**Kick-off: servo motor for the 60 mm axis range**

Builders of small handling and assembly machines buy our linear axes and drives, but fit other makers' motors. We need our own: an AC synchronous servo motor with holding brake and absolute position feedback. Plan for 10,000 a year, priced in the middle of the market.

**Output**
- 190 W: 0.6 Nm continuous at 3,000 rpm, 1.6 Nm peak, in air up to 40 °C.
- Our drive has a 325 V DC link, gives 5.4 A peak and has a 24 V brake output.
- Holds 2.5 Nm with the power off.
- Knows its position at power-up over at least 2,000 turns, with no battery to change.
- The drive must be able to read the winding temperature. Insulation to class F, IEC 60034-1.

**Fit**
- Spigot 50 h7, 2.5 mm high; four M4 screws on a 70 mm circle, put in from the motor side.
- Shaft 14 h6, ending 30 mm from the mounting face, with an M5 centre thread.
- Run-out at most 0.035 mm on the shaft, 0.08 mm on spigot and face.
- Our single hybrid cable with M23 coupling must be able to leave to the front, the rear or either side.
- Motors stand side by side at 70 mm centres when their cables run lengthwise. Height over the connector at most 115 mm. No part of the motor more than 200 mm behind the mounting face, whichever way the connector points.
- Mass at most 1.5 kg, since many ride on a moving axis.

**Load and surroundings**
- 350 N across the shaft at mid-length, together with 70 N pushing inward.
- Bearings to last 20,000 hours at 3,000 rpm.
- Body IP67 with the cable mated, shaft exit IP40.
- Service must reach the feedback unit without cutting a lead.

We have machining, winding, press, moulding, paint and assembly lines, a toolroom, and regular suppliers of castings, profiles, sheet metal, powder parts, forgings, springs, magnets, electronics and standard parts.

# The design

## What the brief loads

Positions are in mm from the mounting face, plus toward the shaft end. The side load acts at +15. With bearing centres at −8.5 and −108.5, the front bearing carries 350 × 123.5/100 = 432 N and the rear one 350 × 23.5/100 = 82 N. The inward push goes to whichever bearing locates the shaft.

Holding torque is four times the continuous torque, so the brake takes nearly as much room as the motor's active part.

## Order along the shaft

From the front: flange and bearing, rotor in stator, brake, rear bearing, encoder, wiring room with the connector.

| Choice | Taken | Alternative | Why it loses |
|---|---|---|---|
| Brake | ahead of the rear bearing | behind it | the bearing moves 37 mm forward; its side load rises from 82 to 131 N |
| Locating bearing | rear | front | over 110 mm and 50 K, aluminium outgrows steel by 0.07 mm, all of it at the encoder |
| Stator core | closed 12-tooth ring | twelve single teeth | twelve joints in the magnetic path, and a bore built from twelve pieces round a 0.5 mm gap |
| Housing | extruded | die-cast | 1° of draft over 105.5 mm is 1.8 mm a side; the wall at the register is only 2.5 mm |
| Connector | on the rear cover | on the housing | it could not be wired on the bench with the cover |

## Torque from a 25 mm core

The core is 54 mm outside, 30 mm in the bore and 25 mm long. At a mean gap radius of 14.75 mm, 0.6 Nm needs a shear of 0.6/(2π × 0.01475² × 0.025) = 17.6 kPa, reasonable for surface magnets and a potted winding.

Each tooth has 90 turns of 0.315 mm wire, giving 0.48 Nm/A cold. The peak needs 1.6/0.48 = 3.3 A rms, a crest of 4.7 A, before saturation, against 5.4 A peak available. At 3,000 rpm the voltage between lines is 0.48 × 314/√3 = 87 V rms; the link can supply about 230 V.

Four 1.47 Ω coils make a phase. At 1.4 A the copper loses 3 × 1.4² × 5.88 = 35 W cold, about 46 W hot. Resin and core carry this to the housing. The core is shrunk in by 0.09 mm; at 110 °C the aluminium gives back 0.056 mm, so it stays tight if the tolerances of bore and core together take less than the other 0.034 mm.

Ten poles on twelve teeth cog every 6°. The magnets therefore lie in two rows staggered by 3°, so the rows' main cogging cancels. A 0.2 mm glass band holds them.

Two identical moulded insulators line the slots from both ends and meet halfway. A Pt1000 sits between two coils and reports through the encoder.

## Holding without power

Six springs of 39.5 N clamp a friction disc on two faces at a mean radius of 19 mm: 6 × 39.5 × 2 × 0.019 × 0.4 = 3.6 Nm. At a friction coefficient of 0.3, 2.7 Nm remains.

The coil takes 24/49.4 = 0.49 A. Hot and at 21.6 V, it should pull about 380 N across the new 0.12 mm gap, against 237 N of springs. This is an estimate to be tested. Three spacers, picked in 0.02 mm steps, set the gap.

The disc slides on a splined hub. Spline and armature guides together leave 0.65° of play.

## Bearings and shaft

A 6202 floats in front against a wave spring of about 80 N; a 6000 locates behind, between a lip and a retainer.

- Front: the spring's 80 N is under a fifth of the side load, too little to count. The equivalent load is 432 N, and (7,800/432)³ = 5,900 million turns, about 33,000 h.
- Rear: spring and push add to 150 N. The equivalent load is 0.56 × 82 + 1.6 × 150 = 286 N, and (4,620/286)³ gives about 23,000 h. Pressed to 1.5 mm, the spring would give 100 N: 0.56 × 82 + 1.55 × 170 = 310 N, and only about 18,000 h. A shim of just 0.2 mm therefore leaves it 1.8 mm; from its free 2.9 mm it then presses with 100 × 1.1/1.4 = 79 N. Whether the bearings still run quietly has to be tested.

The shaft's worst bending is at the 14.6 mm relief under the front bearing's rear edge: about 7,800 Nmm/306 mm³ = 26 MPa, low for C45.

## Leads that let the cover come off

Phase and sensor leads run along the housing bore past the brake; the brake's own leads join them there, and all pass through a slit grommet. The phase and brake leads then loop behind the encoder to two keyed plugs. Their sockets are screwed to the cover and wired to the connector; the encoder has its own plug. The earth lead ends in a lug on the bearing carrier. In the connector the leads rise behind the swivel axis, which gives them slack for turning.

## Pieces and how they are made

At 10,000 motors a year, dies and moulds pay; each lamination die makes 500,000 sheets.

| Piece | Material | Process and what it asks |
|---|---|---|
| Housing | aluminium 6063-T6 | extruded, sawn; register, stator seat and carrier seat bored in one chucking |
| Flange, rear cover, bearing carrier | aluminium A380 | die-cast with draft, 0.4 mm stock on machined faces |
| Shaft | steel C45 | turned, seats ground between centres |
| Laminations | electrical steel M400-50A | stamped 0.5 mm sheet, bonded |
| Insulators, brake bobbin | PPS-GF40 | injection-moulded, thin drafted walls |
| Interconnection board | FR4 | etched; links the coils in star |
| Balance rings | brass C360 | turned, drilled |
| Brake body, brake hub | sintered steel | pressed along the axis, so the outlines are prismatic |
| Armature, counterplate, bearing retainer | steel DC01 | blanked; the two brake plates ground flat |
| Friction disc | bakelite | pressed, faced, spline broached |
| Brake springs | spring steel | coiled |
| Spacers | stainless steel 303 | turned, ends ground |
| Lead grommet | silicone | moulded |

Bearings, magnets, wire, encoder, connector, plugs, seals and screws are bought.

## Sealing

O-rings close the flange (23% squeeze) and the cover (21%). All M3 screws into the housing lie outside these rings, in blind threads. The shaft leaves through a 15.6 mm hole with 0.3 mm clearance all round.

## Assembly and service

1. Bond the core, fit the insulators and pins, wind, add sensor and board, shrink into the housing, pot.
2. Build and balance the rotor with its front bearing.
3. Close the brake on a splined mandrel, gauge its gap, screw it to the carrier.
4. Stand the rotor in a jig, add the flange, lower the stator over it.
5. Slip in the brake, released by 24 V, turning the shaft until the hub finds the disc.
6. Fit rear bearing, circlip, retainer, earth lead and encoder; plug in and close the cover.

For service, four screws free the cover, the plugs part by hand and the earth lug is unscrewed.

## Check against the brief

| Target | Verdict |
|---|---|
| 0.6 Nm at 3,000 rpm in 40 °C, class F | to be tested; winding estimated at 107 °C, and the released brake adds 12 W; common FR4 is rated for about 130 °C, so the board needs a 155 °C grade |
| 1.6 Nm peak | to be tested; crest of 4.7 A before saturation, 5.4 A available; saturation and hot magnets must be worked out first |
| 325 V link, 24 V brake output | link met, 87 of 230 V at 3,000 rpm; hot release of the brake to be tested |
| Hold 2.5 Nm | not yet shown: 2.7 Nm at friction 0.3 leaves 8% for spring tolerance and wear; the disc's least friction must be established; to be proved per motor |
| Position over 2,000 turns, no battery | met, 4,096 turns |
| Winding temperature to the drive | met, Pt1000 read through the encoder |
| Flange, shaft and cable interfaces | flange and shaft met: spigot 50 h7 × 2.5, four 4.5 mm holes on 70 mm, 14 h6 × 30 with M5; M23 contact layout to be matched to our cable |
| Run-out | to be tested |
| Cable in four directions | met, 310° of swivel; one side lies 3° from a stop |
| 70 mm centres | met, flange 62 mm |
| Height 115 mm | met, 102.2 mm |
| 200 mm behind the face | met, about 179 mm with the connector rearward; body 148.9 mm |
| 1.5 kg | **missed**, estimated 1.67 kg |
| 350 N and 70 N on the shaft | met, 26 MPa; even tripled for the notch, 78 MPa against about 250 MPa for C45 in reversed bending |
| 20,000 h bearings | met by load at nominal preload, front about 33,000 h and rear about 23,000 h even if the full push never stops; above about 93 N of spring the rear misses, so the spring's force and room need limits; the front's grease and quiet running to be tested |
| IP67 body, IP40 shaft | to be tested |
| Service without cutting leads | met; hand room at the plugs to be tried |
| Middle price | not costed |

The excess mass is the price of the large brake, whose iron body alone is about 0.2 kg, and of potting. Leaving out the resin would save only 33 g of the 170 g and cost cooling, and a smaller brake would hold less. The buyer must therefore be asked before release: may the motor weigh 1.67 kg, or should we work out a lighter, dearer one? That one would have to save 170 g, mostly in brake, housing and shaft; the model doesn't have it. The brake's second limit is wear: at a gap of 0.25 mm a hot coil on low voltage only just lifts the springs, so the gap must be checked in service.

design.py (build123d, millimetres) builds the pieces and their assembly, and ends with product, the parts list, where each made piece names the folder of its shop programs. Its other words: bodies: what moves as one, the first standing still; joins: how the copies of a body hold; joints: a tree, each at 0 in the pose drawn; after: joints that move first; holds_by: the pair that keeps a setting, or hand, or load; stops: copies that meet at the end of a range; springs: their two ends; cables: drawn only; order: each copy with the way it comes from, and how far; show: about six seconds of the product at work; stands: false if it is held, hung or bolted down; mounted: what a wall, door or bench holds; part_of: the larger machine; in_place: wound, tied or threaded where it sits; yearly: how many are made in a year; spec: the ratings, loads, sizes and flows of such a product; drives: what moves each axis; tools: tool points with their payload. Part 1 of 3:

FILE: design.py
"""AC synchronous servo motor, 60 mm frame, 190 W, with holding brake, multi-turn encoder and swivel connector.

Pieces on the shaft's axis are built along their own z, which points to the shaft end; their x points to the connector.
Names that end in _Z are places on that axis, measured from the mounting face.
"""
import functools
import math

from build123d import *


def polar(radius, angle):
    return radius * math.cos(math.radians(angle)), radius * math.sin(math.radians(angle))


def slope(depth, angle):
    return depth * math.tan(math.radians(angle))


# ---- Threads and stock: size -> pitch, tap drill, clearance hole
PITCH = {2.5: 0.45, 3: 0.5, 5: 0.8}
TAP_DRILL = {2.5: 2.05, 3: 2.5, 5: 4.2}
CLEARANCE = {2.5: 2.7, 3: 3.4}
DRILL_ANGLE = 140
DRILL_PAST = 1.3                        # full-size hole under a blind thread
CAST_STOCK = 0.4                        # left on die-cast faces that are machined
LEAD_IN = 0.4

# ---- Outline shared by flange collar, housing and cover
CROWN, CROWN_R = 30.5, 120              # axis to the middle of a face; that face's radius
CHANNEL_R, RIDGE_R = 4.5, 0.6           # key channel round each mounting screw; its edges
BOLT_CIRCLE, BOLT_HOLE_D = 70, 4.5      # 60 mm servo flange: four M4 on a 70 circle, spigot 50 h7
BOLT_XY = BOLT_CIRCLE / 2 * math.cos(math.radians(45))
BOLTS = [polar(BOLT_CIRCLE / 2, a) for a in (45, 135, 225, 315)]
TIE_X, TIE_Y = 17.5, 26                 # M3 screws of flange and cover
TIES = [(TIE_X, TIE_Y), (-TIE_X, TIE_Y), (-TIE_X, -TIE_Y), (TIE_X, -TIE_Y)]
REGISTER_D, REGISTER_PLAY = 56, 0.04    # in both ends of the housing

# ---- Front flange
FLANGE_W, FLANGE_R, FLANGE_T, FLANGE_EDGE_R = 62, 5, 9, 0.7
FLANGE_CHAMFER, FLANGE_DRAFT = 0.4, 1.5
COLLAR_T = 1
SPIGOT_D, SPIGOT_H = 50, 2.5
SPOT_FACE_D, SPOT_FACE_DEPTH = 8, 0.3
TIE_BORE_D, TIE_BORE_DEPTH = 6, 3.5
REGISTER_L, HUB_END_Z = 6, -15
SEAL_GROOVE_Z, SEAL_GROOVE_W, SEAL_GROOVE_D = -11.8, 2, 53.7  # for O-ring 53 x 1.5
SPRING_SEAT_Z, SHAFT_HOLE_D = -1, 15.6
FRONT_RECESS = (11, 22, 1.5)            # inner and outer radius, floor
FLANGE_ROOM = (20.1, 25.1, -1.5)        # between hub and register: inner and outer radius, floor
FLANGE_RIBS, FLANGE_RIB_W = 6, 2.5
POCKETS, POCKET_W, POCKET_DEPTH = [(27.2, 15, 10), (10.5, 27.6, 5)], 3.4, 6     # x, y, length
CORNER_POCKET = (21, 19.6)

# ---- Housing
HOUSING_Z, HOUSING_L = -FLANGE_T - COLLAR_T, 105.5
HOUSING_END_Z = HOUSING_Z - HOUSING_L
HOUSING_CHAMFER = 0.25
GASKET_SEAT_D, GASKET_SEAT_DEPTH = 57.85, 2     # squeezes the cover's O-ring 55.5 x 1.2 by 21%
VOID_D, RELIEF_D, RELIEF_Z = 52.8, 53.1, -63    # as extruded; bored free round the winding
FRONT_BORE_L, REAR_BORE_L = 10, 10
LOBE_CIRCLE_R, LOBE_R = 25.5, 2.25              # screw ports for the bearing carrier
LOBES = [polar(LOBE_CIRCLE_R, a) for a in (45, 135, 225, 315)]
TIE_THREAD_L, LOBE_THREAD_L = 7, 6.5

# ---- Stator: 12 teeth, 90 turns of 0.315 wire on each; two neighbours are wound from one wire, against each other; 0.48 Nm/A cold
TEETH, SHEET_T, SHEETS = 12, 0.5, 50
TOOTH_ANGLE = 360 / TEETH
STACK_L = SHEETS * SHEET_T
CORE_Z = -24
CORE_END_Z = CORE_Z - STACK_L
STATOR_D, STATOR_BORE_D, SHRINK_FIT = 54, 30, 0.09      # the housing gives back 0.056 of it at 110 C
TOOTH_W, SHOE_AT, YOKE_AT, SLOT_MOUTH, SLOT_R = 3.4, 15.8, 23.8, 2, 1.25
STACKING_HOLE_D = 1.8                   # for the pins of the bonding jig
STACKING_HOLES = [polar(24.8, a) for a in (0, 120, 240)]
# The insulators' sleeves line the slots and pass the tooth tips; they taper to 0.8, the least wall that fills
SLEEVE_T, SLEEVE_PLAY, SLEEVE_DRAFT, NEEDLE_WAY = 1.05, 0.03, 0.5, 1.4
LAP_L, LAP_END_PLAY, LAP_PLAY = 0.8, 0.2, 0.05          # those of the two ends meet in a stepped lap halfway along the core, which the resin seals
COIL_FROM, COIL_TO, COIL_THIN, COIL_THICK, COIL_CORNER_R = 16.95, 22.65, 1.05, 2.6, 0.5
CAP_PLATE_T, CAP_D = 1.5, 51.6
CAP_T = CAP_PLATE_T + COIL_CORNER_R
CAP_WALL_H, CAP_WALL_T, CAP_WALL_W, CAP_LIP_H, CAP_LIP_W, CAP_POST_W = 6, 2.7, 8.4, 4, 6.2, 2
COIL_WINDOW = (TOOTH_W + 2 * SLEEVE_T, STACK_L + 2 * CAP_T)
PIN_D, PIN_L, PIN_DEPTH, PIN_AT, PIN_SPAN, PIN_PLAY = 1, 7.5, 3, 23.8, 5.6, 0.05
BOARD_GAP, BOARD_T, BOARD_D, BOARD_BORE_D = 7.5, 1.6, 51, 31.6      # the rotor passes through it
BOARD_Z = CORE_END_Z - BOARD_GAP - BOARD_T
PIN_HOLE_D, LEAD_HOLE_D = 1.3, 1.1
PHASE_PADS = {"U": polar(20.3, -7), "V": polar(19.2, 8), "W": polar(19.2, 23)}      # 2.5 or more from other copper on the faces
SENSOR_ANGLE, SENSOR_AT, SENSOR_W, SENSOR_L = -TOOTH_ANGLE / 2, 19.7, 3, 12     # in the slot between a U and a W coil, touching both
SENSOR_T = 2 * Vector(COIL_FROM, -TOOTH_W / 2 - SLEEVE_T - COIL_THIN).rotate(Axis.Z, -SENSOR_ANGLE).Y
SENSOR_NOTCH_AT, SENSOR_NOTCH_W = 23.2, 1.6             # its leads pass the board's rim
POTTING_BORE_D, POTTING_Z, POTTING_END_Z = 31, CORE_Z + BOARD_GAP, BOARD_Z - 2.4     # covers coils, board and pins

# ---- Rotor: 10 poles in two staggered rows
POLES, STAGGER = 10, 3
POLE_ANGLE = 360 / POLES
ROTOR_D, ROTOR_BORE_D, RIB_W, RIB_H = 23.6, 16, 0.8, 0.5
MAGNET_T, MAGNET_EDGE_T, MAGNET_L, MAGNET_ARC = 2.5, 1.8, STACK_L / 2, 31.6
BAND_T = 0.2
RING_D, RING_T, RING_EDGE, RING_HOLE_D = 28, 3, 0.3, 2.5
RING_BORE_D = ROTOR_BORE_D - 0.01       # tighter than the core, since brass grows more when hot
RING_HOLES = [polar(11.2, a) for a in range(0, 360, 45)]

# ---- Bearings: bore, outside, width, outside of the inner ring
FRONT_BEARING, REAR_BEARING = (15, 35, 11, 21.4), (10, 26, 8, 15.1)     # 6202 floats, 6000 locates
WAVE_D, WAVE_BORE_D, WAVE_T, WAVE_H, SHIM_T = 34.5, 27, 0.4, 1.8, 0.2      # the thin shim keeps the preload to 79 N, for the rear bearing's life
FRONT_BEARING_Z = SPRING_SEAT_Z - WAVE_H - SHIM_T

# ---- Bearing carrier; its own z = 0 lies on the housing's step
CARRIER_Z = HOUSING_END_Z + REAR_BORE_L
CARRIER_T, PAD_H, LIP_T, LIP_D, CARRIER_HUB_D = 3, 3, 2, 22, 31.2
PAD_CUT_W = 6                           # the pad is milled down to the seating face for the housing's lobes and the grommet
SEAT_FLOOR = PAD_H - LIP_T
SEAT_MOUTH = SEAT_FLOOR - REAR_BEARING[2]
POST_TOP, POST_W, POST_L, EAR_AT = -12.5, 5.6, 7, 21.3
EARS = [(0, EAR_AT), (0, -EAR_AT)]
EARTH_R, EARTH_ANGLE, EARTH_BOSS_D = 22, 155, 5.8
EARTH = polar(EARTH_R, EARTH_ANGLE)
WINDOW_AT, WINDOW_W, WINDOW_R = 22.5, 17, 1.5
RETAINER_D, RETAINER_T, RETAINER_BOSS_D = 36.6, 1, 4.8
RETAINER_SCREWS = [polar(15.8, a) for a in (0, 120, 240)]
RETAINER_THREAD_L, POST_THREAD_L = 6, 7
CIRCLIP_T, CIRCLIP_GROOVE_D = 1, 9.6    # DIN 471 10 x 1

# ---- Brake
# Holds 6 springs x 39.5 N x 2 faces x 19 mm = 3.6 Nm at a friction of 0.4, and 2.7 Nm at 0.3; rated 2.5 Nm.
# At 120 C and 21.6 V the coil's 350 ampere-turns pull 380 N across the new gap, 280 N at 0.2, and just lift the springs at 0.25.
BRAKE_D, BRAKE_L, BRAKE_BORE_D, BRAKE_PILOT_D, BRAKE_PILOT_H = 51.4, 24.5, 14, 21.8, 1.2
BRAKE_Z = CARRIER_Z + PAD_H + BRAKE_L   # the pole face
LOBE_PLAY, LEADWAY_R, LEADWAY_ARC = 0.5, 22.75, 50      # notches for the housing's lobes, which stay as extruded, and an open way for the leads
GROOVE_IN_D, GROOVE_OUT_D, GROOVE_DEPTH = 29, 40.5, 20
BRAKE_SCREW_R, BRAKE_ANGLES, BRAKE_THREAD_L = 23.2, (68, 180, 292), 7.5         # uneven, so that the brake fits one way only
BRAKE_SCREWS = [polar(BRAKE_SCREW_R, a) for a in BRAKE_ANGLES]
SPRING_D, SPRING_WIRE, SPRING_COILS, SPRING_FREE, SPRING_L, SPRING_POCKET_D = 4, 0.8, 15, 21.15, 16.5, 4.3
SPRINGS = [polar((BRAKE_BORE_D + GROOVE_IN_D) / 4, a) for a in range(30, 360, 60)]
BOBBIN_WALL, BOBBIN_FOOT_T, BOBBIN_L, BOBBIN_PLAY, FLANGE_LEAN = 0.85, 1.3, 19.6, 0.15, 0.08
BRAKE_LEAD_ANGLE, LEAD_SLOT_W = 14, 5.8                 # open from the pole face down, for the bobbin's terminal
TERMINAL_AT, TERMINAL_W, TERMINAL_T, TERMINAL_H = 24.4, 5.2, 3, 2.5
SPLICE_D, SPLICE_SPAN, START_GROOVE_W = 1.3, 2.2, 1.2
AIR_GAP, ARMATURE_T, ARMATURE_BORE_D, DISC_T, PLATE_T, PLATE_BORE_D = 0.12, 2.8, 16, 4, 2.3, 33
SPACER_D, SPACER_L = 4.5, AIR_GAP + ARMATURE_T + DISC_T                         # picked in steps of 0.02 to suit disc and armature
NOTCH_W, NOTCH_RELIEF = 4.6, 0.3
DISC_D, DISC_RUB_D, DISC_RELIEF = 41.2, 35, 0.3
SPLINE_TEETH, SPLINE_MODULE, SPLINE_FLANK, SPLINE_PLAY = 18, 1.25, 30, 0.08     # 0.4 degrees of play, 0.65 with the armature's notches
SPLINE_R, SPLINE_H, SPLINE_CLEAR = SPLINE_TEETH * SPLINE_MODULE / 2, 0.6, 0.2   # pitch radius, tip over it, room at the roots
HUB_L, HUB_BORE_D, HUB_LEAD_IN = 7, 14, 0.7
HUB_Z = BRAKE_Z + AIR_GAP + ARMATURE_T + 0.5

# ---- Encoder; its own z = 0 lies on the carrier's posts
ENCODER_Z = CARRIER_Z + POST_TOP
ENCODER_D, ENCODER_L, ENCODER_NOSE, EAR_T = 37, 20, 1.5, 2
ENCODER_END = ENCODER_NOSE - ENCODER_L
STUB_D, STUB_END_Z, ENCODER_HUB_D, ENCODER_WEB = 6, -124, 12, 4
PLUG_L, PLUG_W, PLUG_T, PLUG_AT = 9, 12, 4, 10.5
PLUG_FLOOR = ENCODER_END + 1
SENSOR_PLUG = (17, -5.2, -9)

# ---- Leads: side by side between brake and housing, and through a slit grommet in the carrier's window
PHASE_D, BRAKE_WIRE_D, SENSOR_WIRE_D, PAIR_D, SCREEN_D, EARTH_D = 1.4, 1, 0.8, 1.5, 0.8, 1.5
BEND_R, LOOP_SWING = 5, 9               # the slack lies in a flat loop behind the encoder
PHASE_LOOPS, BRAKE_LOOPS, PAIR_ROW, SCREEN_ROW = (1, 2.6, 4.2), (5.5, 6.5), (0, 1.6, -1.6), 2.9     # each lead's place across that loop
LEAD_BOW, ELBOW_BEND_R = 3.5, 6.5       # the leads rise behind the swivel's axis: slack for its whole range
LANE_X, LANE_BOW = 24.1, 0.008
PHASE_LANES, BRAKE_LANES, SENSOR_LANES = (-2.6, 0, 2.6), (5, 6.2), (SENSOR_PLUG[1] - 0.6, SENSOR_PLUG[1] + 0.6)
GROMMET_LIP_T, GROMMET_LIP_W, GROMMET_SLOT_W, GROMMET_SLIT_W = 1.2, 20, 1.3, 1
# The connector's leads end in two keyed sockets on the cover's floor: where across it, width, pitch
POWER_SOCKET, BRAKE_SOCKET = (-2, 10, 3), (-16, 6, 2.5)
SOCKET_AT, SOCKET_L, SOCKET_WALL, SOCKET_FOOT, NEST_DEPTH, NEST_PLAY = -3, 13, 0.9, 0.8, 1, 0.2
SOCKET_PAD_Y, SOCKET_PAD_W, SOCKET_PAD_H, SOCKET_THREAD_L = -10, 5, 5, 4.7      # each socket's lug is screwed to this pad between them
SOCKET_LUG_W, SOCKET_LUG_T, SOCKET_SCREW_SPAN = 5.4, 2, 6
SOCKET_SCREWS = [(SOCKET_AT + (SOCKET_L + side * SOCKET_SCREW_SPAN) / 2, SOCKET_PAD_Y) for side in (-1, 1)]
LEAD_PLUG_L, LEAD_PLUG_T, LEAD_PLUG_OUT = 11, 2.8, 4

# ---- Shaft
SHAFT_D, SHAFT_L = 14, 30               # 14 h6 x 30, centre thread M5 to DIN 332
CENTRE_THREAD_L, STUB_THREAD_L = 12.5, 7.5
PRESS_FIT, BEARING_FIT = 0.04, 0.006    # seats of rotor core and brake hub s6 in reamed H7 bores; bearing journals k5
RELIEF_W, RELIEF_DEPTH, SHAFT_CHAMFER, SHOULDER_EDGE = 1.1, 0.2, 0.4, 0.2
REAR_BEARING_Z = CARRIER_Z + SEAT_FLOOR
SHAFT_STEPS = [                         # diameter, where it ends, ground
    (SHAFT_D, SPIGOT_H, True),
    (FRONT_BEARING[0] + BEARING_FIT, FRONT_BEARING_Z - FRONT_BEARING[2], True),
    (19, CORE_Z + RING_T, False),
    (ROTOR_BORE_D + PRESS_FIT, CORE_END_Z - RING_T - 1, True),
    (15.6, HUB_Z + HUB_L, False),
    (HUB_BORE_D + PRESS_FIT, HUB_Z - 0.5, True),
    (13, REAR_BEARING_Z, False),
    (REAR_BEARING[0] + BEARING_FIT, ENCODER_Z + ENCODER_NOSE + 1, True),
    (STUB_D - 0.01, STUB_END_Z, True),
]
SHAFT_COLLAR = 2                        # the step that all others fall away from

# ---- Rear cover; its own z = 0 is its mouth
COVER_Z = HOUSING_END_Z
COVER_L, COVER_EDGE_R, COVER_DRAFT = 33.4, 0.8, 0.7
DOME_FLAT_R, DOME_R = 20, 39            # the back is flat in the middle, and falls away to the corners on this radius
LUG_END, SCALLOP_R, SCALLOP_AT = -29.4, 10, 22.2                # the ridges that carry the screws end first; the rim sweeps on behind them
BACK_ROWS = [(LUG_END, 0, RIDGE_R), (-31, 0.6, 1.8), (-32.4, 2.3, 2.2), (-33.6, 4.5, 1.8)]     # the faces curl in to the dome: z, inset, radius of the ridges
ROOM_D, ROOM_DRAFT, ROOM_R, COVER_BACK_T = 53.6, 1.5, 5, 2.5
COVER_FLOOR = COVER_BACK_T - COVER_L
SCREW_POCKET_D, SCREW_SEAT, SCREW_POCKET_DRAFT = 6.9, -26.2, 1.5
SWIVEL_AT, SEAT_X, SEAT_W = -16.5, 31, 29
WAY_D, BASE_CIRCLE_D, BASE_THREAD_L = 16, 30, 6.3
BASE_XY = BASE_CIRCLE_D / 2 * math.cos(math.radians(45))
COVER_RIB_W, COVER_RIB_X = 5, 22                                # ribs for the connector's screws
PILOT_H, GASKET_BORE_D, GASKET_CORD = 4, 55.5, 1.2              # the pilot ring carries the O-ring

# ---- M23 hybrid swivel connector; its own z is the swivel axis from the seat, its x the nose
BASE_W, BASE_R, BASE_T, BASE_SCREW_SEAT = 28, 3, 5.5, 4.5
NECK_D, NECK_H, NECK_BORE_D, NECK_FLOOR = 25, 10, 21.05, 2.3
STOP_ANGLE, STOP_ARC, STOP_R, TAB_ARC, TAB_FROM = 62, 13, 14.5, 37, 7.3
SWIVEL_D, SWIVEL_SEAL_AT, SWIVEL_RING_AT = 21, 7.7, 4.4
NOSE_ANGLE, NOSE_H = -25, 27
ELBOW_ROWS = [                          # x, width, bottom, top, bottom radius, top radius
    (0, 28, 10.2, 39.7, 3, 1.2),
    (6, 28, 10.2, 39.9, 3.5, 1.4),
    (12, 27.8, 11.2, 40, 7, 4),
    (18, 27, 13, 40.1, 11.5, 9.8),
    (24, 26.4, 13.8, 40.2, 13, 13),
]
COLLAR_END, COLLAR_END_D = 24.8, 25.6
SEAM_X, SEAM_KNEE, SEAM_H, SEAM_GAP = 5.5, 23, 34, 0.25
HOOD_GASKET_D, HOOD_GASKET_T, HOOD_RECESS = 22, 1.25, 1         # the hood's recess squeezes its gasket by 20%
FLUTE_R, FLUTE_AT, FLUTE_ANGLE = 4.5, 16.2, 137
HOOD_SCREW_R, HOOD_SCREW_ANGLES = 11.6, (114, -114)
HOOD_SCREWS = [polar(HOOD_SCREW_R, a) for a in HOOD_SCREW_ANGLES]
HOOD_SEAT, HOOD_NOTCH_W, HOOD_THREAD_L = 37.5, 6.6, 7.5
NOSE_FROM, NOSE_END, NOSE_D, NOSE_SEAT_D = 17, 41, 21.5, 22
NOSE_THREAD_D, THREAD_FROM, THREAD_TURNS = 23, 29, 6            # M23 x 1, with a flat on each side
INSERT_D, INSERT_FROM, INSERT_FACE, INSERT_END = 18.8, 14, 32, 46.5
CONTACT_FROM, CONTACT_END = 11.5, 39    # contacts: across, up from the nose's axis
POWER_PINS = [(6.1, -1.9), (2.65, -5.9), (-2.65, -5.9), (-6.1, -1.9), (0, -0.8)]    # spare, U, V, W, earth
SIGNAL_PINS = [(6.3, 3.2), (4.8, 5.3), (-4.8, 5.3), (-6.3, 3.2)]                    # two spare, brake +, brake -
DATA_AT, SHIELD_D, SHIELD_T, SHIELD_WEB = 5, 6, 0.3, 1.2
DATA_PINS = [(x, DATA_AT + y) for x, y in (polar(1.6, a) for a in range(0, 360, 60))]
SWIVEL_RANGE = [STOP_ANGLE - NOSE_ANGLE + (STOP_ARC + TAB_ARC) / 2 - 360, STOP_ANGLE - NOSE_ANGLE - (STOP_ARC + TAB_ARC) / 2]


# ---------------------------------------------------------------- sketches and cutters used by several pieces
def section(points):
    """Half of a round piece's section, as (radius, z) corners; a third number rounds that corner."""
    with BuildSketch(Plane.XZ) as half:
        with BuildLine():
            Polyline(*[p[:2] for p in points], close=True)
        make_face()
        for r, z, radius in (p for p in points if len(p) == 3):
            fillet(half.vertices().sort_by_distance((r, z, 0))[0], radius)
    return half.sketch


def ring_section(inner_d, outer_d, z0, z1, edge=0):
    a, b = inner_d / 2, outer_d / 2
    if not edge:
        return section([(a, z0), (b, z0), (b, z1), (a, z1)])
    return section([(a + edge, z0), (b - edge, z0), (b, z0 + edge), (b, z1 - edge), (b - edge, z1), (a + edge, z1), (a, z1 - edge), (a, z0 + edge)])


def body_outline(z=0, inset=0, ridge_r=RIDGE_R):
    """Four crowned faces with a key channel at each corner."""
    crown, radius, channel = CROWN - inset, CROWN_R - inset, CHANNEL_R + inset
    wall = BOLT_XY - channel
    ridge = crown - radius + math.sqrt(radius ** 2 - wall ** 2)
    with BuildSketch(Plane.XY.offset(z)) as outline:
        with BuildLine():
            for quarter in range(4):
                a, b, c, d, e, f = (Vector(p).rotate(Axis.Z, 90 * quarter) for p in
                                    [(ridge, -wall), (crown, 0), (ridge, wall), (BOLT_XY, wall), (wall, BOLT_XY), (wall, ridge)])
                ThreePointArc(a, b, c)
                Line(c, d)
                RadiusArc(d, e, channel)
                Line(e, f)
        make_face()
        fillet([v for v in outline.vertices() if max(abs(v.X), abs(v.Y)) > ridge - 0.01], ridge_r)
    return outline.sketch


@functools.cache
def tapped_hole(size, length):
    """Blind thread down from z = 0, with the tap drill's run-on and point."""
    core, depth = TAP_DRILL[size] / 2, length + DRILL_PAST
    with BuildPart() as hole:
        revolve(section([(0, 0), (size / 2, 0), (size / 2, -length), (core, -length), (core, -depth),
                         (0, -depth - slope(core, 90 - DRILL_ANGLE / 2))]), Axis.Z)
    return hole.part


def facing(z, points, up=True):
    """Places on a face at z that looks up or down the axis."""
    return [Location((x, y, z), (0 if up else 180, 0, 0)) for x, y in points]


def sector(inner_r, outer_r, middle, arc, z):
    with BuildSketch(Plane.XY.offset(z)) as piece:
        with BuildLine():
            inner = CenterArc((0, 0), inner_r, middle - arc / 2, arc)
            outer = CenterArc((0, 0), outer_r, middle - arc / 2, arc)
            Line(inner @ 0, outer @ 0)
            Line(inner @ 1, outer @ 1)
        make_face()
    return piece.sketch


# ---------------------------------------------------------------- flange, housing, carrier, cover
# Turned paths, as (radius, z) in the order of the cut
FLANGE_FRONT_PATH = [(SHAFT_HOLE_D / 2 - 1.5, SPIGOT_H), (SPIGOT_D / 2 - 0.01 - LEAD_IN, SPIGOT_H), (SPIGOT_D / 2 - 0.01, SPIGOT_H - LEAD_IN),
                     (SPIGOT_D / 2 - 0.01, 0), (FLANGE_W * 0.7, 0)]
REGISTER_R, REGISTER_END_Z = (REGISTER_D - REGISTER_PLAY) / 2, HOUSING_Z - REGISTER_L
FLANGE_REAR_PATH = [(FLANGE_ROOM[1] - 1, REGISTER_END_Z), (REGISTER_R - LEAD_IN, REGISTER_END_Z), (REGISTER_R, REGISTER_END_Z + 2 * LEAD_IN),
                    (REGISTER_R, HOUSING_Z), (CROWN + 6, HOUSING_Z)]
FRONT_SEAT_R = (FRONT_BEARING[1] + 0.012) / 2
FLANGE_BORE_PATH = [(FRONT_SEAT_R + 2 * LEAD_IN, HUB_END_Z - LEAD_IN), (FRONT_SEAT_R, HUB_END_Z + LEAD_IN), (FRONT_SEAT_R, SPRING_SEAT_Z),
                    (SHAFT_HOLE_D / 2, SPRING_SEAT_Z), (SHAFT_HOLE_D / 2, SPIGOT_H + 1)]


def flange_pockets(margin=0):
    """Cored out of the mounting face, where the plate would be too thick to cast; the screw holes get a tapered lead."""
    with BuildPart() as pockets:
        with BuildSketch(Plane.XY.offset(CAST_STOCK)):
            for (x, y, length), turn in zip(POCKETS, (90, 0)):
                with GridLocations(2 * x, 2 * y, 2, 2):
                    SlotOverall(length + 2 * margin, POCKET_W + 2 * margin, rotation=turn)
            with GridLocations(2 * CORNER_POCKET[0], 2 * CORNER_POCKET[1], 2, 2):
                Circle(POCKET_W / 2 + margin)
        extrude(amount=-POCKET_DEPTH - CAST_STOCK - margin, taper=4)
        fillet(pockets.edges().group_by(Axis.Z)[0], 0.6)
        for places, d in ((TIES, CLEARANCE[3]), (BOLTS, BOLT_HOLE_D)):
            with BuildSketch(Plane.XY.offset(CAST_STOCK)):
                with Locations(*places):
                    Circle(d / 2 - 0.05 + margin)
            extrude(amount=-POCKET_DEPTH - 1 - margin, taper=3)
    return pockets.part


@functools.cache
def flange_casting():
    s, (room_in, room_out, room_floor), (recess_in, recess_out, recess_floor) = CAST_STOCK, FLANGE_ROOM, FRONT_RECESS
    lean = slope(room_floor - HUB_END_Z, 2.5)
    with BuildPart() as casting:
        with BuildSketch(Plane.XY.offset(s)):
            width = FLANGE_W + 2 * slope(s + FLANGE_CHAMFER, FLANGE_DRAFT)
            RectangleRounded(width, width, FLANGE_R)
        extrude(amount=-FLANGE_T - s, taper=FLANGE_DRAFT)
        fillet(casting.edges().group_by(Axis.Z)[0], FLANGE_EDGE_R)
        loft([body_outline(1 - FLANGE_T, -0.04), body_outline(HOUSING_Z - s, 0.01)], ruled=True)
        # spigot, register and bearing hub
        revolve(section([(0, SPIGOT_H + s), (SPIGOT_D / 2 + s, SPIGOT_H + s), (SPIGOT_D / 2 + s + 0.15, 0), (REGISTER_R + s + 0.25, -1),
                         (REGISTER_R + s + 0.25, HOUSING_Z), (REGISTER_R + s, REGISTER_END_Z - s), (0, REGISTER_END_Z - s)]), Axis.Z)
        revolve(section([(0, SPIGOT_H + 1), (SHAFT_HOLE_D / 2 - s + 0.05, SPIGOT_H + 1), (SHAFT_HOLE_D / 2 - s - 0.25, SPRING_SEAT_Z - s),
                         (FRONT_SEAT_R - s - lean + 0.1, SPRING_SEAT_Z - s, 0.8), (FRONT_SEAT_R - s + 0.1, HUB_END_Z),
                         (room_out, HUB_END_Z), (room_out + 0.1, REGISTER_END_Z - 1), (0, REGISTER_END_Z - 1)]), Axis.Z, mode=Mode.SUBTRACT)
        # the room round the hub, between ribs
        with BuildPart(mode=Mode.SUBTRACT) as room:
            revolve(section([(room_in, HUB_END_Z), (room_in + lean, room_floor), (room_out - lean, room_floor), (room_out, HUB_END_Z)]), Axis.Z)
            with BuildSketch(Plane.XY):
                with PolarLocations((room_in + room_out) / 2, FLANGE_RIBS):
                    Rectangle(10, FLANGE_RIB_W + 0.5)
            extrude(amount=HUB_END_Z + 2, taper=2.5, mode=Mode.SUBTRACT)
            fillet([e for e in room.edges() if e.bounding_box().max.Z > room_floor - 0.01], 0.8)
        revolve(section([(recess_in, SPIGOT_H + 1), (recess_in + 1, recess_floor, 0.8), (recess_out - 1, recess_floor, 0.8), (recess_out, SPIGOT_H + 1)]), Axis.Z, mode=Mode.SUBTRACT)
        add(flange_pockets(), mode=Mode.SUBTRACT)
    return casting.part


def make_flange():
    with BuildPart() as flange:
        add(flange_casting())
        revolve(section(FLANGE_FRONT_PATH + [(FLANGE_W * 0.7, 5), (FLANGE_FRONT_PATH[0][0], 5)]), Axis.Z, mode=Mode.SUBTRACT)
        chamfer(flange.faces().filter_by(Plane.XY).filter_by_position(Axis.Z, -0.01, 0.01)[0].outer_wire().edges(), FLANGE_CHAMFER)
        revolve(section(FLANGE_REAR_PATH + [(FLANGE_REAR_PATH[-1][0], -20), (FLANGE_REAR_PATH[0][0], -20)]), Axis.Z, mode=Mode.SUBTRACT)
        revolve(section(FLANGE_BORE_PATH + [(0, SPIGOT_H + 1), (0, HUB_END_Z - LEAD_IN)]), Axis.Z, mode=Mode.SUBTRACT)
        revolve(ring_section(SEAL_GROOVE_D, REGISTER_D + 1, SEAL_GROOVE_Z - SEAL_GROOVE_W, SEAL_GROOVE_Z), Axis.Z, mode=Mode.SUBTRACT)
        with Locations(*facing(-FLANGE_T, BOLTS, up=False)):
            CounterBoreHole(BOLT_HOLE_D / 2, SPOT_FACE_D / 2, SPOT_FACE_DEPTH)
        with Locations(*facing(0, TIES)):
            CounterBoreHole(CLEARANCE[3] / 2, TIE_BORE_D / 2, TIE_BORE_DEPTH)
    return flange.part


# The housing's own z = 0 is its front face
STATOR_SEAT_R = (STATOR_D - SHRINK_FIT) / 2
HOUSING_FRONT_PATH = [(REGISTER_D / 2 + LEAD_IN, 0), (REGISTER_D / 2, -2 * LEAD_IN), (REGISTER_D / 2, -FRONT_BORE_L), (STATOR_SEAT_R, -FRONT_BORE_L - 2),
                      (STATOR_SEAT_R, CORE_END_Z - HOUSING_Z), (RELIEF_D / 2, CORE_END_Z - HOUSING_Z), (RELIEF_D / 2, RELIEF_Z - HOUSING_Z),
                      (LOBE_CIRCLE_R - LOBE_R - 0.5, RELIEF_Z - HOUSING_Z)]
GASKET_FLOOR = GASKET_SEAT_DEPTH - HOUSING_L
HOUSING_REAR_PATH = [(GASKET_SEAT_D / 2 + 0.2, -HOUSING_L), (GASKET_SEAT_D / 2, LEAD_IN - HOUSING_L), (GASKET_SEAT_D / 2, GASKET_FLOOR),
                     (REGISTER_D / 2 + 0.3, GASKET_FLOOR), (REGISTER_D / 2, GASKET_FLOOR + 0.3),
                     (REGISTER_D / 2, REAR_BORE_L - HOUSING_L), (LOBE_CIRCLE_R - LOBE_R - 0.5, REAR_BORE_L - HOUSING_L)]


def housing_profile():
    with BuildSketch() as void:
        Circle(VOID_D / 2)
        with Locations(*LOBES):
            Circle(LOBE_R, mode=Mode.SUBTRACT)
        fillet([v for v in void.vertices() if Vector(v).length > VOID_D / 2 - 0.01 and abs(v.Y) > 1], 1)
    with BuildSketch() as profile:
        add(body_outline())
        add(void.sketch, mode=Mode.SUBTRACT)
    return profile.sketch


def make_housing():
    with BuildPart() as housing:
        extrude(housing_profile(), HOUSING_L, dir=(0, 0, -1))
        chamfer([e for end in housing.faces().filter_by(Plane.XY) for e in end.outer_wire().edges()], HOUSING_CHAMFER)
        for path in (HOUSING_FRONT_PATH, HOUSING_REAR_PATH):
            revolve(section(path + [(0, path[-1][1]), (0, path[0][1])]), Axis.Z, mode=Mode.SUBTRACT)
        with Locations(*facing(0, TIES), *facing(-HOUSING_L, TIES, up=False)):
            add(tapped_hole(3, TIE_THREAD_L), mode=Mode.SUBTRACT)
        with Locations(*facing(REAR_BORE_L - HOUSING_L, LOBES, up=False)):
            add(tapped_hole(2.5, LOBE_THREAD_L), mode=Mode.SUBTRACT)
    return housing.part


CARRIER_FRONT_PATH = [(LIP_D / 2 - 1.5, PAD_H), (BRAKE_D / 2 - LEAD_IN, PAD_H), (BRAKE_D / 2, PAD_H - LEAD_IN), (BRAKE_D / 2, 0),
                      (REGISTER_R - LEAD_IN, 0), (REGISTER_R + 0.7, -0.7 - LEAD_IN)]
CARRIER_RIM_PATH = [(REGISTER_R, -CARRIER_T - 1), (REGISTER_R, 0.1 - LEAD_IN)]
REAR_SEAT_R = (REAR_BEARING[1] + 0.008) / 2
CARRIER_BORE_PATH = [(ENCODER_D / 2 + LEAD_IN, POST_TOP), (ENCODER_D / 2, POST_TOP + LEAD_IN), (ENCODER_D / 2, SEAT_MOUTH), (REAR_SEAT_R + 0.3, SEAT_MOUTH),
                     (REAR_SEAT_R, SEAT_MOUTH + 0.3), (REAR_SEAT_R, SEAT_FLOOR), (LIP_D / 2, SEAT_FLOOR), (LIP_D / 2, PAD_H + 1)]
PAD_CUTS = [*[(Vector(p) * 1.3, Vector(p)) for p in LOBES], tuple(Vector(WINDOW_AT + PAD_CUT_W / 2, y) for y in (-WINDOW_W, WINDOW_W))]


@functools.cache
def carrier_casting():
    s = CAST_STOCK
    with BuildPart() as casting:
        revolve(section([(LIP_D / 2 - s, PAD_H + s), (BRAKE_D / 2 + s - 0.15, PAD_H + s), (BRAKE_D / 2 + s - 0.05, s), (REGISTER_R + s + 0.15, s),
                         (REGISTER_R + s, -CARRIER_T), (CARRIER_HUB_D / 2 + 0.25, -CARRIER_T, 0.8), (CARRIER_HUB_D / 2, SEAT_MOUTH - s),
                         (REAR_SEAT_R - s + 0.1, SEAT_MOUTH - s), (REAR_SEAT_R - s - 0.35, SEAT_FLOOR - s, 0.6), (LIP_D / 2 - s - 0.15, SEAT_FLOOR - s)]), Axis.Z)
        with BuildSketch(Plane.XY.offset(-CARRIER_T)):
            with Locations(*RETAINER_SCREWS):
                Circle(RETAINER_BOSS_D / 2 + 0.2)
        extrude(amount=SEAT_MOUTH - s + CARRIER_T, taper=3)
        with BuildSketch(Plane.XY.offset(-CARRIER_T)):
            with Locations(*[(0, y * (1 - 0.3 / EAR_AT)) for _, y in EARS]):
                RectangleRounded(POST_L + 0.7, POST_W + 0.7, 1.5)
            with Locations(EARTH):
                Circle(EARTH_BOSS_D / 2 + 0.3)
        extrude(amount=POST_TOP - s + CARRIER_T, taper=2)
        for depth in (-CARRIER_T - s, PAD_H):
            with BuildSketch(Plane.XY.offset(s)):
                with Locations((WINDOW_AT, 0)):
                    RectangleRounded(20, WINDOW_W, WINDOW_R, align=(Align.MIN, Align.CENTER))
            extrude(amount=depth, taper=-3, mode=Mode.SUBTRACT)
    return casting.part


def make_carrier():
    with BuildPart() as carrier:
        add(carrier_casting())
        revolve(section(CARRIER_FRONT_PATH + [(CARRIER_FRONT_PATH[-1][0], 5), (CARRIER_FRONT_PATH[0][0], 5)]), Axis.Z, mode=Mode.SUBTRACT)
        revolve(section(CARRIER_RIM_PATH + [(CROWN, 0.1 - LEAD_IN), (CROWN, -CARRIER_T - 1)]), Axis.Z, mode=Mode.SUBTRACT)
        revolve(section(CARRIER_BORE_PATH + [(0, PAD_H + 1), (0, POST_TOP - 1), (CROWN, POST_TOP - 1), (CROWN, POST_TOP)]), Axis.Z, mode=Mode.SUBTRACT)
        with BuildSketch():
            for start, end in PAD_CUTS:
                SlotCenterPoint((start + end) / 2, end, PAD_CUT_W)
        extrude(amount=PAD_H, mode=Mode.SUBTRACT)
        with Locations(*LOBES, *BRAKE_SCREWS):
            Hole(CLEARANCE[2.5] / 2)
        with Locations(*facing(SEAT_MOUTH, RETAINER_SCREWS, up=False)):
            add(tapped_hole(2.5, RETAINER_THREAD_L), mode=Mode.SUBTRACT)
        with Locations(*facing(POST_TOP, EARS, up=False)):
            add(tapped_hole(2.5, POST_THREAD_L), mode=Mode.SUBTRACT)
        with Locations(*facing(POST_TOP, [EARTH], up=False)):
            add(tapped_hole(3, POST_THREAD_L), mode=Mode.SUBTRACT)
    return carrier.part


def lane(y):
    """Where a lead runs; the row follows the housing's bore."""
    return LANE_X - LANE_BOW * y * y, y


def make_grommet():
    """Fills the carrier's window and grips the phase leads; they are laid in through slits from its rim, which the housing's bore then closes."""
    with BuildPart() as grommet:
        for width, radius, depth in ((WINDOW_W, REGISTER_R, -CARRIER_T), (GROMMET_LIP_W, VOID_D / 2 - 0.1, GROMMET_LIP_T)):
            with BuildSketch():
                with Locations((WINDOW_AT, 0)):
                    RectangleRounded(20, width, WINDOW_R, align=(Align.MIN, Align.CENTER))
                Circle(radius, mode=Mode.INTERSECT)
            extrude(amount=depth)
        with BuildSketch():
            with Locations(*map(lane, PHASE_LANES)):
                Circle(PHASE_D / 2)
            for a, b in (BRAKE_LANES, SENSOR_LANES):
                with Locations(lane((a + b) / 2)):
                    SlotCenterToCenter(b - a, GROMMET_SLOT_W, rotation=90)
            with Locations(*map(lane, (*PHASE_LANES, sum(BRAKE_LANES) / 2, sum(SENSOR_LANES) / 2))):
                Rectangle(10, GROMMET_SLIT_W, align=(Align.MIN, Align.CENTER))
        extrude(amount=CARRIER_T, both=True, mode=Mode.SUBTRACT)
    return grommet.part


def make_retainer():
    with BuildPart() as retainer:
        with BuildSketch():
            Circle(RETAINER_D / 2)
            Circle(LIP_D / 2, mode=Mode.SUBTRACT)
            with Locations(*RETAINER_SCREWS):
                Circle(CLEARANCE[2.5] / 2, mode=Mode.SUBTRACT)
        extrude(amount=RETAINER_T)
    return retainer.part


COVER_PATH = [(REGISTER_R - 2 * LEAD_IN, PILOT_H + LEAD_IN), (REGISTER_R, PILOT_H - LEAD_IN), (REGISTER_R, 0), (CROWN + 6, 0)]
SEAT_PLANE = Plane((SEAT_X, 0, SWIVEL_AT), x_dir=(0, 0, -1), z_dir=(1, 0, 0))
BASE_SCREWS = [(x * BASE_XY, y * BASE_XY) for x, y in ((1, 1), (-1, 1), (-1, -1), (1, -1))]


def back_outline(z, curl, ridge_r):
    """The cover's outline behind its screws: each channel opens out in a scallop that clears the screw's head."""
    inset = slope(-z, COVER_DRAFT)
    crown, face_r, wall = CROWN - inset - curl, CROWN_R - inset, BOLT_XY - CHANNEL_R - inset
    ridge, centre = crown - face_r + math.sqrt(face_r ** 2 - wall ** 2), Vector(SCALLOP_AT - inset, wall + SCALLOP_R)
    to_face = Vector(0, crown - face_r) - centre
    lean = math.degrees(math.acos((to_face.length ** 2 + SCALLOP_R ** 2 - face_r ** 2) / (2 * to_face.length * SCALLOP_R)))
    shoulder = centre + to_face.normalized().rotate(Axis.Z, -lean) * SCALLOP_R
    with BuildSketch(Plane.XY.offset(z)) as outline:
        with BuildLine():
            for x in (1, -1):
                ThreePointArc((x * ridge, -wall), (x * crown, 0), (x * ridge, wall))
                ThreePointArc((-shoulder.X, x * shoulder.Y), (0, x * crown), (shoulder.X, x * shoulder.Y))
                for y in (1, -1):
                    Line((x * ridge, y * wall), (x * centre.X, y * wall))
                    RadiusArc((x * centre.X, y * wall), (x * shoulder.X, y * shoulder.Y), x * y * SCALLOP_R)
        make_face()
        fillet([v for v in outline.vertices() if abs(abs(v.X) - centre.X) > 0.01], ridge_r)
    return outline.sketch


def cover_back():
    """A low dome with a rounded edge."""
    with BuildPart() as back:
        loft([back_outline(*row) for row in BACK_ROWS])
        with BuildSketch(Plane.XZ):
            with BuildLine():
                fall = JernArc((DOME_FLAT_R, -COVER_L), (1, 0), DOME_R, 30)
                Polyline(fall @ 1, (0, (fall @ 1).Y), (0, -COVER_L), fall @ 0)
            make_face()
        revolve(axis=Axis.Z, mode=Mode.INTERSECT)
        fillet(back.faces().filter_by(GeomType.REVOLUTION)[0].outer_wire().edges(), COVER_EDGE_R)
    return back.part


@functools.cache
def cover_casting():
    s, straight, floor = CAST_STOCK, -LUG_END, COVER_FLOOR
    inset = slope(straight, COVER_DRAFT)
    with BuildPart() as casting:
        loft([body_outline(s, -slope(s, COVER_DRAFT)), body_outline(LUG_END, inset)], ruled=True)
        add(cover_back())
        # the connector's seat
        with BuildSketch(Plane.XY.offset(s)):
            with Locations((SEAT_X + s + slope(straight, COVER_DRAFT) - 3, 0)):
                RectangleRounded(6, SEAT_W + 2 * inset, 1)
        extrude(amount=SWIVEL_AT - SEAT_W / 2 + 0.3 - s, taper=COVER_DRAFT)
        # the pilot ring, and the room inside it
        revolve(section([(0, PILOT_H), (REGISTER_R + s - 0.1, PILOT_H), (REGISTER_R + s + 0.1, 0), (0, 0)]), Axis.Z)
        with BuildPart(mode=Mode.SUBTRACT) as room:
            with BuildSketch(Plane.XY.offset(PILOT_H)):
                Circle(ROOM_D / 2)
            extrude(amount=floor - PILOT_H, taper=ROOM_DRAFT)
            fillet(room.edges().sort_by(Axis.Z)[0], ROOM_R)
        with BuildPart():
            with BuildSketch(Plane.XY.offset(-1)):
                with Locations((COVER_RIB_X + 5, BASE_XY), (COVER_RIB_X + 5, -BASE_XY)):
                    RectangleRounded(10, COVER_RIB_W, 1.5)
            extrude(amount=1 - COVER_L, taper=-ROOM_DRAFT)
            revolve(section([(0, 0), (REGISTER_R, 0), (REGISTER_R, floor + 2), (REGISTER_R - 3, floor - 1), (0, floor - 1)]), Axis.Z, mode=Mode.INTERSECT)
        # nests that locate the two sockets and take the plugs' push
        with BuildSketch(Plane.XY.offset(floor - NEST_DEPTH)):
            for y, width, _ in (POWER_SOCKET, BRAKE_SOCKET):
                with Locations((SOCKET_AT + SOCKET_L / 2, y)):
                    RectangleRounded(SOCKET_L + NEST_PLAY, width + NEST_PLAY, 0.8)
        extrude(amount=NEST_DEPTH + 0.3, taper=-3, mode=Mode.SUBTRACT)
        with BuildSketch(Plane.XY.offset(floor + SOCKET_PAD_H)):
            with Locations((SOCKET_AT + SOCKET_L / 2, SOCKET_PAD_Y)):
                SlotCenterToCenter(SOCKET_SCREW_SPAN, SOCKET_PAD_W)
        extrude(amount=-SOCKET_PAD_H, taper=-2)
        with BuildSketch(Plane.XY.offset(SCREW_SEAT)):
            with Locations(*TIES):
                Circle(SCREW_POCKET_D / 2)
        extrude(amount=LUG_END - SCREW_SEAT, taper=-SCREW_POCKET_DRAFT, mode=Mode.SUBTRACT)
    return casting.part


def make_cover():
    with BuildPart() as cover:
        add(cover_casting())
        revolve(section(COVER_PATH + [(COVER_PATH[-1][0], PILOT_H + LEAD_IN)]), Axis.Z, mode=Mode.SUBTRACT)
        with Locations(*TIES):
            Hole(CLEARANCE[3] / 2)
        with BuildSketch(SEAT_PLANE):
            Rectangle(2 * COVER_L, FLANGE_W)
        extrude(amount=2, mode=Mode.SUBTRACT)
        with BuildSketch(SEAT_PLANE):
            Circle(WAY_D / 2)
        extrude(amount=COVER_RIB_X - SEAT_X - 2, mode=Mode.SUBTRACT)
        with Locations(*[SEAT_PLANE.location * Location(p) for p in BASE_SCREWS]):
            add(tapped_hole(3, BASE_THREAD_L), mode=Mode.SUBTRACT)
        with Locations(*facing(COVER_FLOOR + SOCKET_PAD_H, SOCKET_SCREWS)):
            add(tapped_hole(2.5, SOCKET_THREAD_L), mode=Mode.SUBTRACT)
    return cover.part


# ---------------------------------------------------------------- stator
def beside_middle(x, gap):
    """The point at x that lies gap from the middle of the first slot."""
    return x, slope(x, TOOTH_ANGLE / 2) - gap / math.cos(math.radians(TOOTH_ANGLE / 2))


def slot_wall(inset=0):
    """Corners of the first slot from shoe to shoe; it lies between the tooth on x and the next."""
    return both_sides([(SHOE_AT + inset, TOOTH_W / 2 + inset), (YOKE_AT - inset, TOOTH_W / 2 + inset)], beside_middle(YOKE_AT - inset, 0))


def both_sides(side, *middle):
    return [*map(Vector, side), *map(Vector, middle), *[Vector(x, -y).rotate(Axis.Z, TOOTH_ANGLE) for x, y in reversed(side)]]


def at_corners(sketch, corners):
    return [v for v in sketch.vertices() if min((Vector(v) - p).length for p in corners) < 0.01]


def slot_sketch(inset=0, mouth=SLOT_MOUTH):
    """One slot, or the room inside its lining; it is open to the bore."""
    with BuildSketch() as slot:
        with BuildLine():
            Polyline(*both_sides([beside_middle(x, mouth / 2) for x in (STATOR_BORE_D / 2 - 2, SHOE_AT + inset)], *slot_wall(inset)), close=True)
        make_face()
        fillet(at_corners(slot, slot_wall(inset)), SLOT_R - inset)
    return slot.sketch


@functools.cache
def core_sketch(outer_d, *lining):
    with BuildSketch() as core:
        Circle(outer_d / 2)
        Circle(STATOR_BORE_D / 2, mode=Mode.SUBTRACT)
        with PolarLocations(0, TEETH):
            add(slot_sketch(*lining), mode=Mode.SUBTRACT)
    return core.sketch


def make_stator_lamination():
    with BuildPart() as lamination:
        with BuildSketch():
            add(core_sketch(STATOR_D))
            with Locations(*STACKING_HOLES):
                Circle(STACKING_HOLE_D / 2, mode=Mode.SUBTRACT)
        extrude(amount=SHEET_T)
    return lamination.part


def sleeve_section(depth, outer, inner):
    """A slot's lining at that depth in the core; its two faces lie outer and inner from the iron."""
    gap = NEEDLE_WAY / 2 + slope(depth, SLEEVE_DRAFT)
    back, face = (both_sides([beside_middle(SHOE_AT + inset, gap)], *slot_wall(inset)) for inset in (outer, inner))
    with BuildSketch() as lining:
        with BuildLine():
            Polyline(*back, *reversed(face), close=True)
        make_face()
        for inset in (inner, outer):
            fillet(at_corners(lining, slot_wall(inset)), SLOT_R - inset)
    return Pos(0, 0, -depth) * lining.sketch


def sleeve(laps_inside):
    """Lines one slot to the middle of the core, and ends in a tongue that slides into or over that of the other insulator."""
    shoulder = (STACK_L - LAP_L - LAP_END_PLAY) / 2
    outer, inner = SLEEVE_PLAY + slope(shoulder, SLEEVE_DRAFT), SLEEVE_T - slope(shoulder, SLEEVE_DRAFT)
    tongue_t = (inner - outer - LAP_PLAY) / 2
    with BuildPart() as lining:
        loft([sleeve_section(0, SLEEVE_PLAY, SLEEVE_T), sleeve_section(shoulder, outer, inner)], ruled=True)
        tongue = sleeve_section(shoulder, inner - tongue_t, inner) if laps_inside else sleeve_section(shoulder, outer, outer + tongue_t)
        extrude(tongue, LAP_L, dir=(0, 0, -1))
    return lining.part


# One pin at each end of a pair of coils
PIN_SIDES = [1 if k % 2 else -1 for k in range(TEETH)]

PIN_PLACES = [tuple(Vector(PIN_AT, side * PIN_SPAN / 2).rotate(Axis.Z, k * TOOTH_ANGLE))[:2] for k, side in enumerate(PIN_SIDES)]


@functools.cache
def tooth_cap():
    """What stands on the insulator's plate at one tooth: a crown, the lip and the wall that keep the coil, and a post for the board."""
    shoe, yoke = SHOE_AT + SLEEVE_T, YOKE_AT - SLEEVE_T
    with BuildPart() as tooth:
        with Locations((shoe - 0.3, 0, CAP_PLATE_T)):
            Box(yoke - shoe + 0.6, COIL_WINDOW[0] - 0.2, CAP_T - CAP_PLATE_T, align=(Align.MIN, Align.CENTER, Align.MIN))
        fillet(tooth.edges().filter_by(Axis.X).group_by(Axis.Z)[-1], 0.4)
        with BuildSketch(Plane.XY.offset(CAP_PLATE_T)):
            Rectangle(shoe, CAP_LIP_W, align=(Align.MIN, Align.CENTER))
            Circle(STATOR_BORE_D / 2, mode=Mode.SUBTRACT)
        extrude(amount=CAP_LIP_H - CAP_PLATE_T, taper=0.6)
        with BuildSketch(Plane.XY.offset(CAP_PLATE_T)):
            with Locations((yoke + CAP_WALL_T / 2, 0)):
                RectangleRounded(CAP_WALL_T, CAP_WALL_W, 0.8)
        extrude(amount=CAP_WALL_H - CAP_PLATE_T, taper=1)
        with BuildSketch(Plane.XY.offset(CAP_WALL_H)):
            with Locations((yoke + CAP_WALL_T / 2, 0)):
                Rectangle(CAP_POST_W, CAP_POST_W)
        extrude(amount=BOARD_GAP - CAP_WALL_H, taper=2)
    return tooth.part


def make_insulator():
    """A plate on one end of the core, with a sleeve in each slot. Inner and outer tongues alternate, so the same piece, turned over, fits the other end."""
    linings = sleeve(laps_inside=False), sleeve(laps_inside=True)
    with BuildPart() as insulator:
        extrude(core_sketch(CAP_D, SLEEVE_T, NEEDLE_WAY), CAP_PLATE_T, dir=(0, 0, 1))
        with PolarLocations(0, TEETH):
            add(tooth_cap())
        for k, lining in enumerate(linings):
            with PolarLocations(0, TEETH // 2, start_angle=k * TOOTH_ANGLE):
                add(lining)
        with BuildSketch(Plane.XY.offset(CAP_WALL_H)):
            with Locations(*[(x, -y) for x, y in PIN_PLACES]):      # the pins are in the one that lies turned over
                Circle((PIN_D + PIN_PLAY) / 2)
        extrude(amount=-PIN_DEPTH, mode=Mode.SUBTRACT)
    return insulator.part


def coil_block():
    with BuildPart() as block:
        for x, build in ((COIL_FROM, COIL_THIN), (COIL_TO, COIL_THICK)):
            with BuildSketch(Plane.YZ.offset(x)):
                RectangleRounded(*(size + 2 * build for size in COIL_WINDOW), COIL_CORNER_R + build)
        loft(ruled=True)
    return block.part


def make_coil():
    with BuildPart() as coil:
        add(coil_block())
        with BuildSketch(Plane.YZ.offset(COIL_FROM)):
            RectangleRounded(*COIL_WINDOW, COIL_CORNER_R)
        extrude(amount=COIL_TO - COIL_FROM, mode=Mode.SUBTRACT)
    return coil.part


SENSOR_PLACE = Location((*polar(SENSOR_AT, SENSOR_ANGLE), CORE_END_Z), (0, 0, SENSOR_ANGLE))


def make_winding_sensor():
    """A flat bead in its sleeves; the leads leave at z = 0."""
    with BuildPart() as sensor:
        with BuildSketch():
            RectangleRounded(SENSOR_W, SENSOR_T, 0.4)
        extrude(amount=SENSOR_L)
    return sensor.part


def make_terminal_pin():
    with BuildPart() as pin:
        Cylinder(PIN_D / 2, PIN_L, align=(Align.CENTER, Align.CENTER, Align.MIN))
        chamfer(pin.edges().filter_by(GeomType.CIRCLE), 0.2)
    return pin.part


def make_board():
    with BuildPart() as board:
        with BuildSketch():
            Circle(BOARD_D / 2)
            Circle(BOARD_BORE_D / 2, mode=Mode.SUBTRACT)
            SlotCenterPoint(polar(BOARD_D / 2, SENSOR_ANGLE), polar(SENSOR_NOTCH_AT, SENSOR_ANGLE), SENSOR_NOTCH_W, mode=Mode.SUBTRACT)
            for places, d in ((PIN_PLACES, PIN_HOLE_D), (PHASE_PADS.values(), LEAD_HOLE_D)):
                with Locations(*places):
                    Circle(d / 2, mode=Mode.SUBTRACT)
        extrude(amount=BOARD_T)
    return board.part


def make_potting():
    """Resin cast under vacuum between housing and a mandrel: it fills the slots, and seals coil heads, sensor, board and pins."""
    bore_r, seat = POTTING_BORE_D / 2, [(r, z + HOUSING_Z) for r, z in HOUSING_FRONT_PATH[2:-2]]
    with BuildPart() as resin:
        revolve(section([(bore_r, POTTING_Z), (REGISTER_D / 2, POTTING_Z), *seat, (RELIEF_D / 2, POTTING_END_Z), (bore_r, POTTING_END_Z)]), Axis.Z)
        with Locations((0, 0, CORE_Z - STACK_L / 2)), PolarLocations(0, TEETH):
            add(coil_block(), mode=Mode.SUBTRACT)
        with BuildSketch(Plane.XY.offset(CORE_END_Z - CAP_PLATE_T)):
            add(core_sketch(CAP_D, SLEEVE_T, NEEDLE_WAY))
        extrude(amount=STACK_L + 2 * CAP_PLATE_T, mode=Mode.SUBTRACT)
        revolve(ring_section(CAP_D - 1, STATOR_D + 1, CORE_END_Z, CORE_Z), Axis.Z, mode=Mode.SUBTRACT)
        with Locations(*facing(CORE_Z, [(0, 0)]), *facing(CORE_END_Z, [(0, 0)], up=False)), PolarLocations(0, TEETH):
            add(tooth_cap(), mode=Mode.SUBTRACT)
        with Locations(SENSOR_PLACE):
            Box(SENSOR_W, SENSOR_T + 0.2, SENSOR_L, align=(Align.CENTER, Align.CENTER, Align.MIN), mode=Mode.SUBTRACT)     # from coil to coil
        with Locations((0, 0, BOARD_Z)):
            add(make_board(), mode=Mode.SUBTRACT)
        with Locations(*facing(CORE_END_Z - CAP_WALL_H + PIN_DEPTH, PIN_PLACES, up=False)):
            Cylinder(PIN_HOLE_D / 2 + 0.1, PIN_L, align=(Align.CENTER, Align.CENTER, Align.MIN), mode=Mode.SUBTRACT)     # pins with their solder
        with Locations(*facing(BOARD_Z + BOARD_T, PHASE_PADS.values(), up=False)):
            Cylinder(PHASE_D / 2, 10, align=(Align.CENTER, Align.CENTER, Align.MIN), mode=Mode.SUBTRACT)
    return resin.part


# ---------------------------------------------------------------- rotor
def shaft_steps():
    """Each step as (diameter, front z, rear z, ground)."""
    fronts = [SHAFT_L] + [end for _, end, _ in SHAFT_STEPS[:-1]]
    return [(d, front, end, ground) for (d, end, ground), front in zip(SHAFT_STEPS, fronts)]


def shaft_outline(stock=0):
    """(radius, z) from the shaft end to the encoder stub. Each ground seat has a lead-in at the end that faces away from the collar,
    and a low one is all lead-in; the steps between them are square shoulders with a broken edge."""
    steps, points = shaft_steps(), []
    radii = [d / 2 + stock * ground for d, _, _, ground in steps]
    for k, (r, (_, front, rear, ground)) in enumerate(zip(radii, steps)):
        c = SHAFT_CHAMFER + stock if ground else SHOULDER_EDGE
        before, after = (next_r if ground and r - next_r < 0.9 else r - c for next_r in (([0] + radii)[k], (radii + [0])[k + 1]))
        points += [(before, front), (r, front - c)] if k <= SHAFT_COLLAR else [(r, front)]
        points += [(r, rear + c), (after, rear)] if k >= SHAFT_COLLAR else [(r, rear)]
    return list(dict.fromkeys(points))


def shaft_grooves():
    """(root diameter, front z): a relief where a ground step meets its shoulder, and the circlip's groove."""
    reliefs = [(round(d) - 2 * RELIEF_DEPTH, rear + RELIEF_W if k < SHAFT_COLLAR else front)
               for k, (d, front, rear, ground) in enumerate(shaft_steps()) if ground]
    return reliefs + [(CIRCLIP_GROOVE_D, CARRIER_Z + SEAT_MOUTH)]


CENTRE_D = {5: 7, 3: 3.6}               # mouth of the 60 degree centre on each thread


def make_shaft():
    with BuildPart() as shaft:
        revolve(section([(0, SHAFT_L), *shaft_outline(), (0, STUB_END_Z)]), Axis.Z)
        for d, z in shaft_grooves():
            revolve(ring_section(d, 20, z - RELIEF_W, z), Axis.Z, mode=Mode.SUBTRACT)
        for size, length, z, up in ((5, CENTRE_THREAD_L, SHAFT_L, True), (3, STUB_THREAD_L, STUB_END_Z, False)):
            with Locations(*facing(z, [(0, 0)], up)):
                add(tapped_hole(size, length), mode=Mode.SUBTRACT)
                Cone(0, CENTRE_D[size] / 2, slope(CENTRE_D[size] / 2, 60), align=(Align.CENTER, Align.CENTER, Align.MAX), mode=Mode.SUBTRACT)
    return shaft.part


def make_rotor_lamination():
    with BuildPart() as lamination:
        with BuildSketch():
            Circle(ROTOR_D / 2)
            with PolarLocations(ROTOR_D / 2, POLES, start_angle=POLE_ANGLE / 2):
                Rectangle(2 * RIB_H, RIB_W)
            Circle(ROTOR_BORE_D / 2, mode=Mode.SUBTRACT)
        extrude(amount=SHEET_T)
    return lamination.part


def make_magnet():
    """A loaf: its back is more curved than the core, so that the field is nearly a sine."""
    r, half = ROTOR_D / 2, MAGNET_ARC / 2
    with BuildPart() as magnet:
        with BuildSketch():
            with BuildLine():
                seat = ThreePointArc(polar(r, -half), (r, 0), polar(r, half))
                back = ThreePointArc(polar(r + MAGNET_EDGE_T, -half), (r + MAGNET_T, 0), polar(r + MAGNET_EDGE_T, half))
                Line(seat @ 0, back @ 0)
                Line(seat @ 1, back @ 1)
            make_face()
        extrude(amount=MAGNET_L, dir=(0, 0, 1))
    return magnet.part


def make_ring(bore, outside, length, edge=0):
    with BuildPart() as ring:
        revolve(ring_section(bore, outside, 0, length, edge), Axis.Z)
    return ring.part


def make_band():
    return make_ring(ROTOR_D + 2 * MAGNET_T, ROTOR_D + 2 * (MAGNET_T + BAND_T), STACK_L)


def make_balance_ring():
    with BuildPart() as ring:
        revolve(ring_section(RING_BORE_D, RING_D, 0, RING_T, RING_EDGE), Axis.Z)
        with Locations(*RING_HOLES):
            Hole(RING_HOLE_D / 2)
    return ring.part


# ---------------------------------------------------------------- brake
SPRING_DEPTH = SPRING_L - AIR_GAP
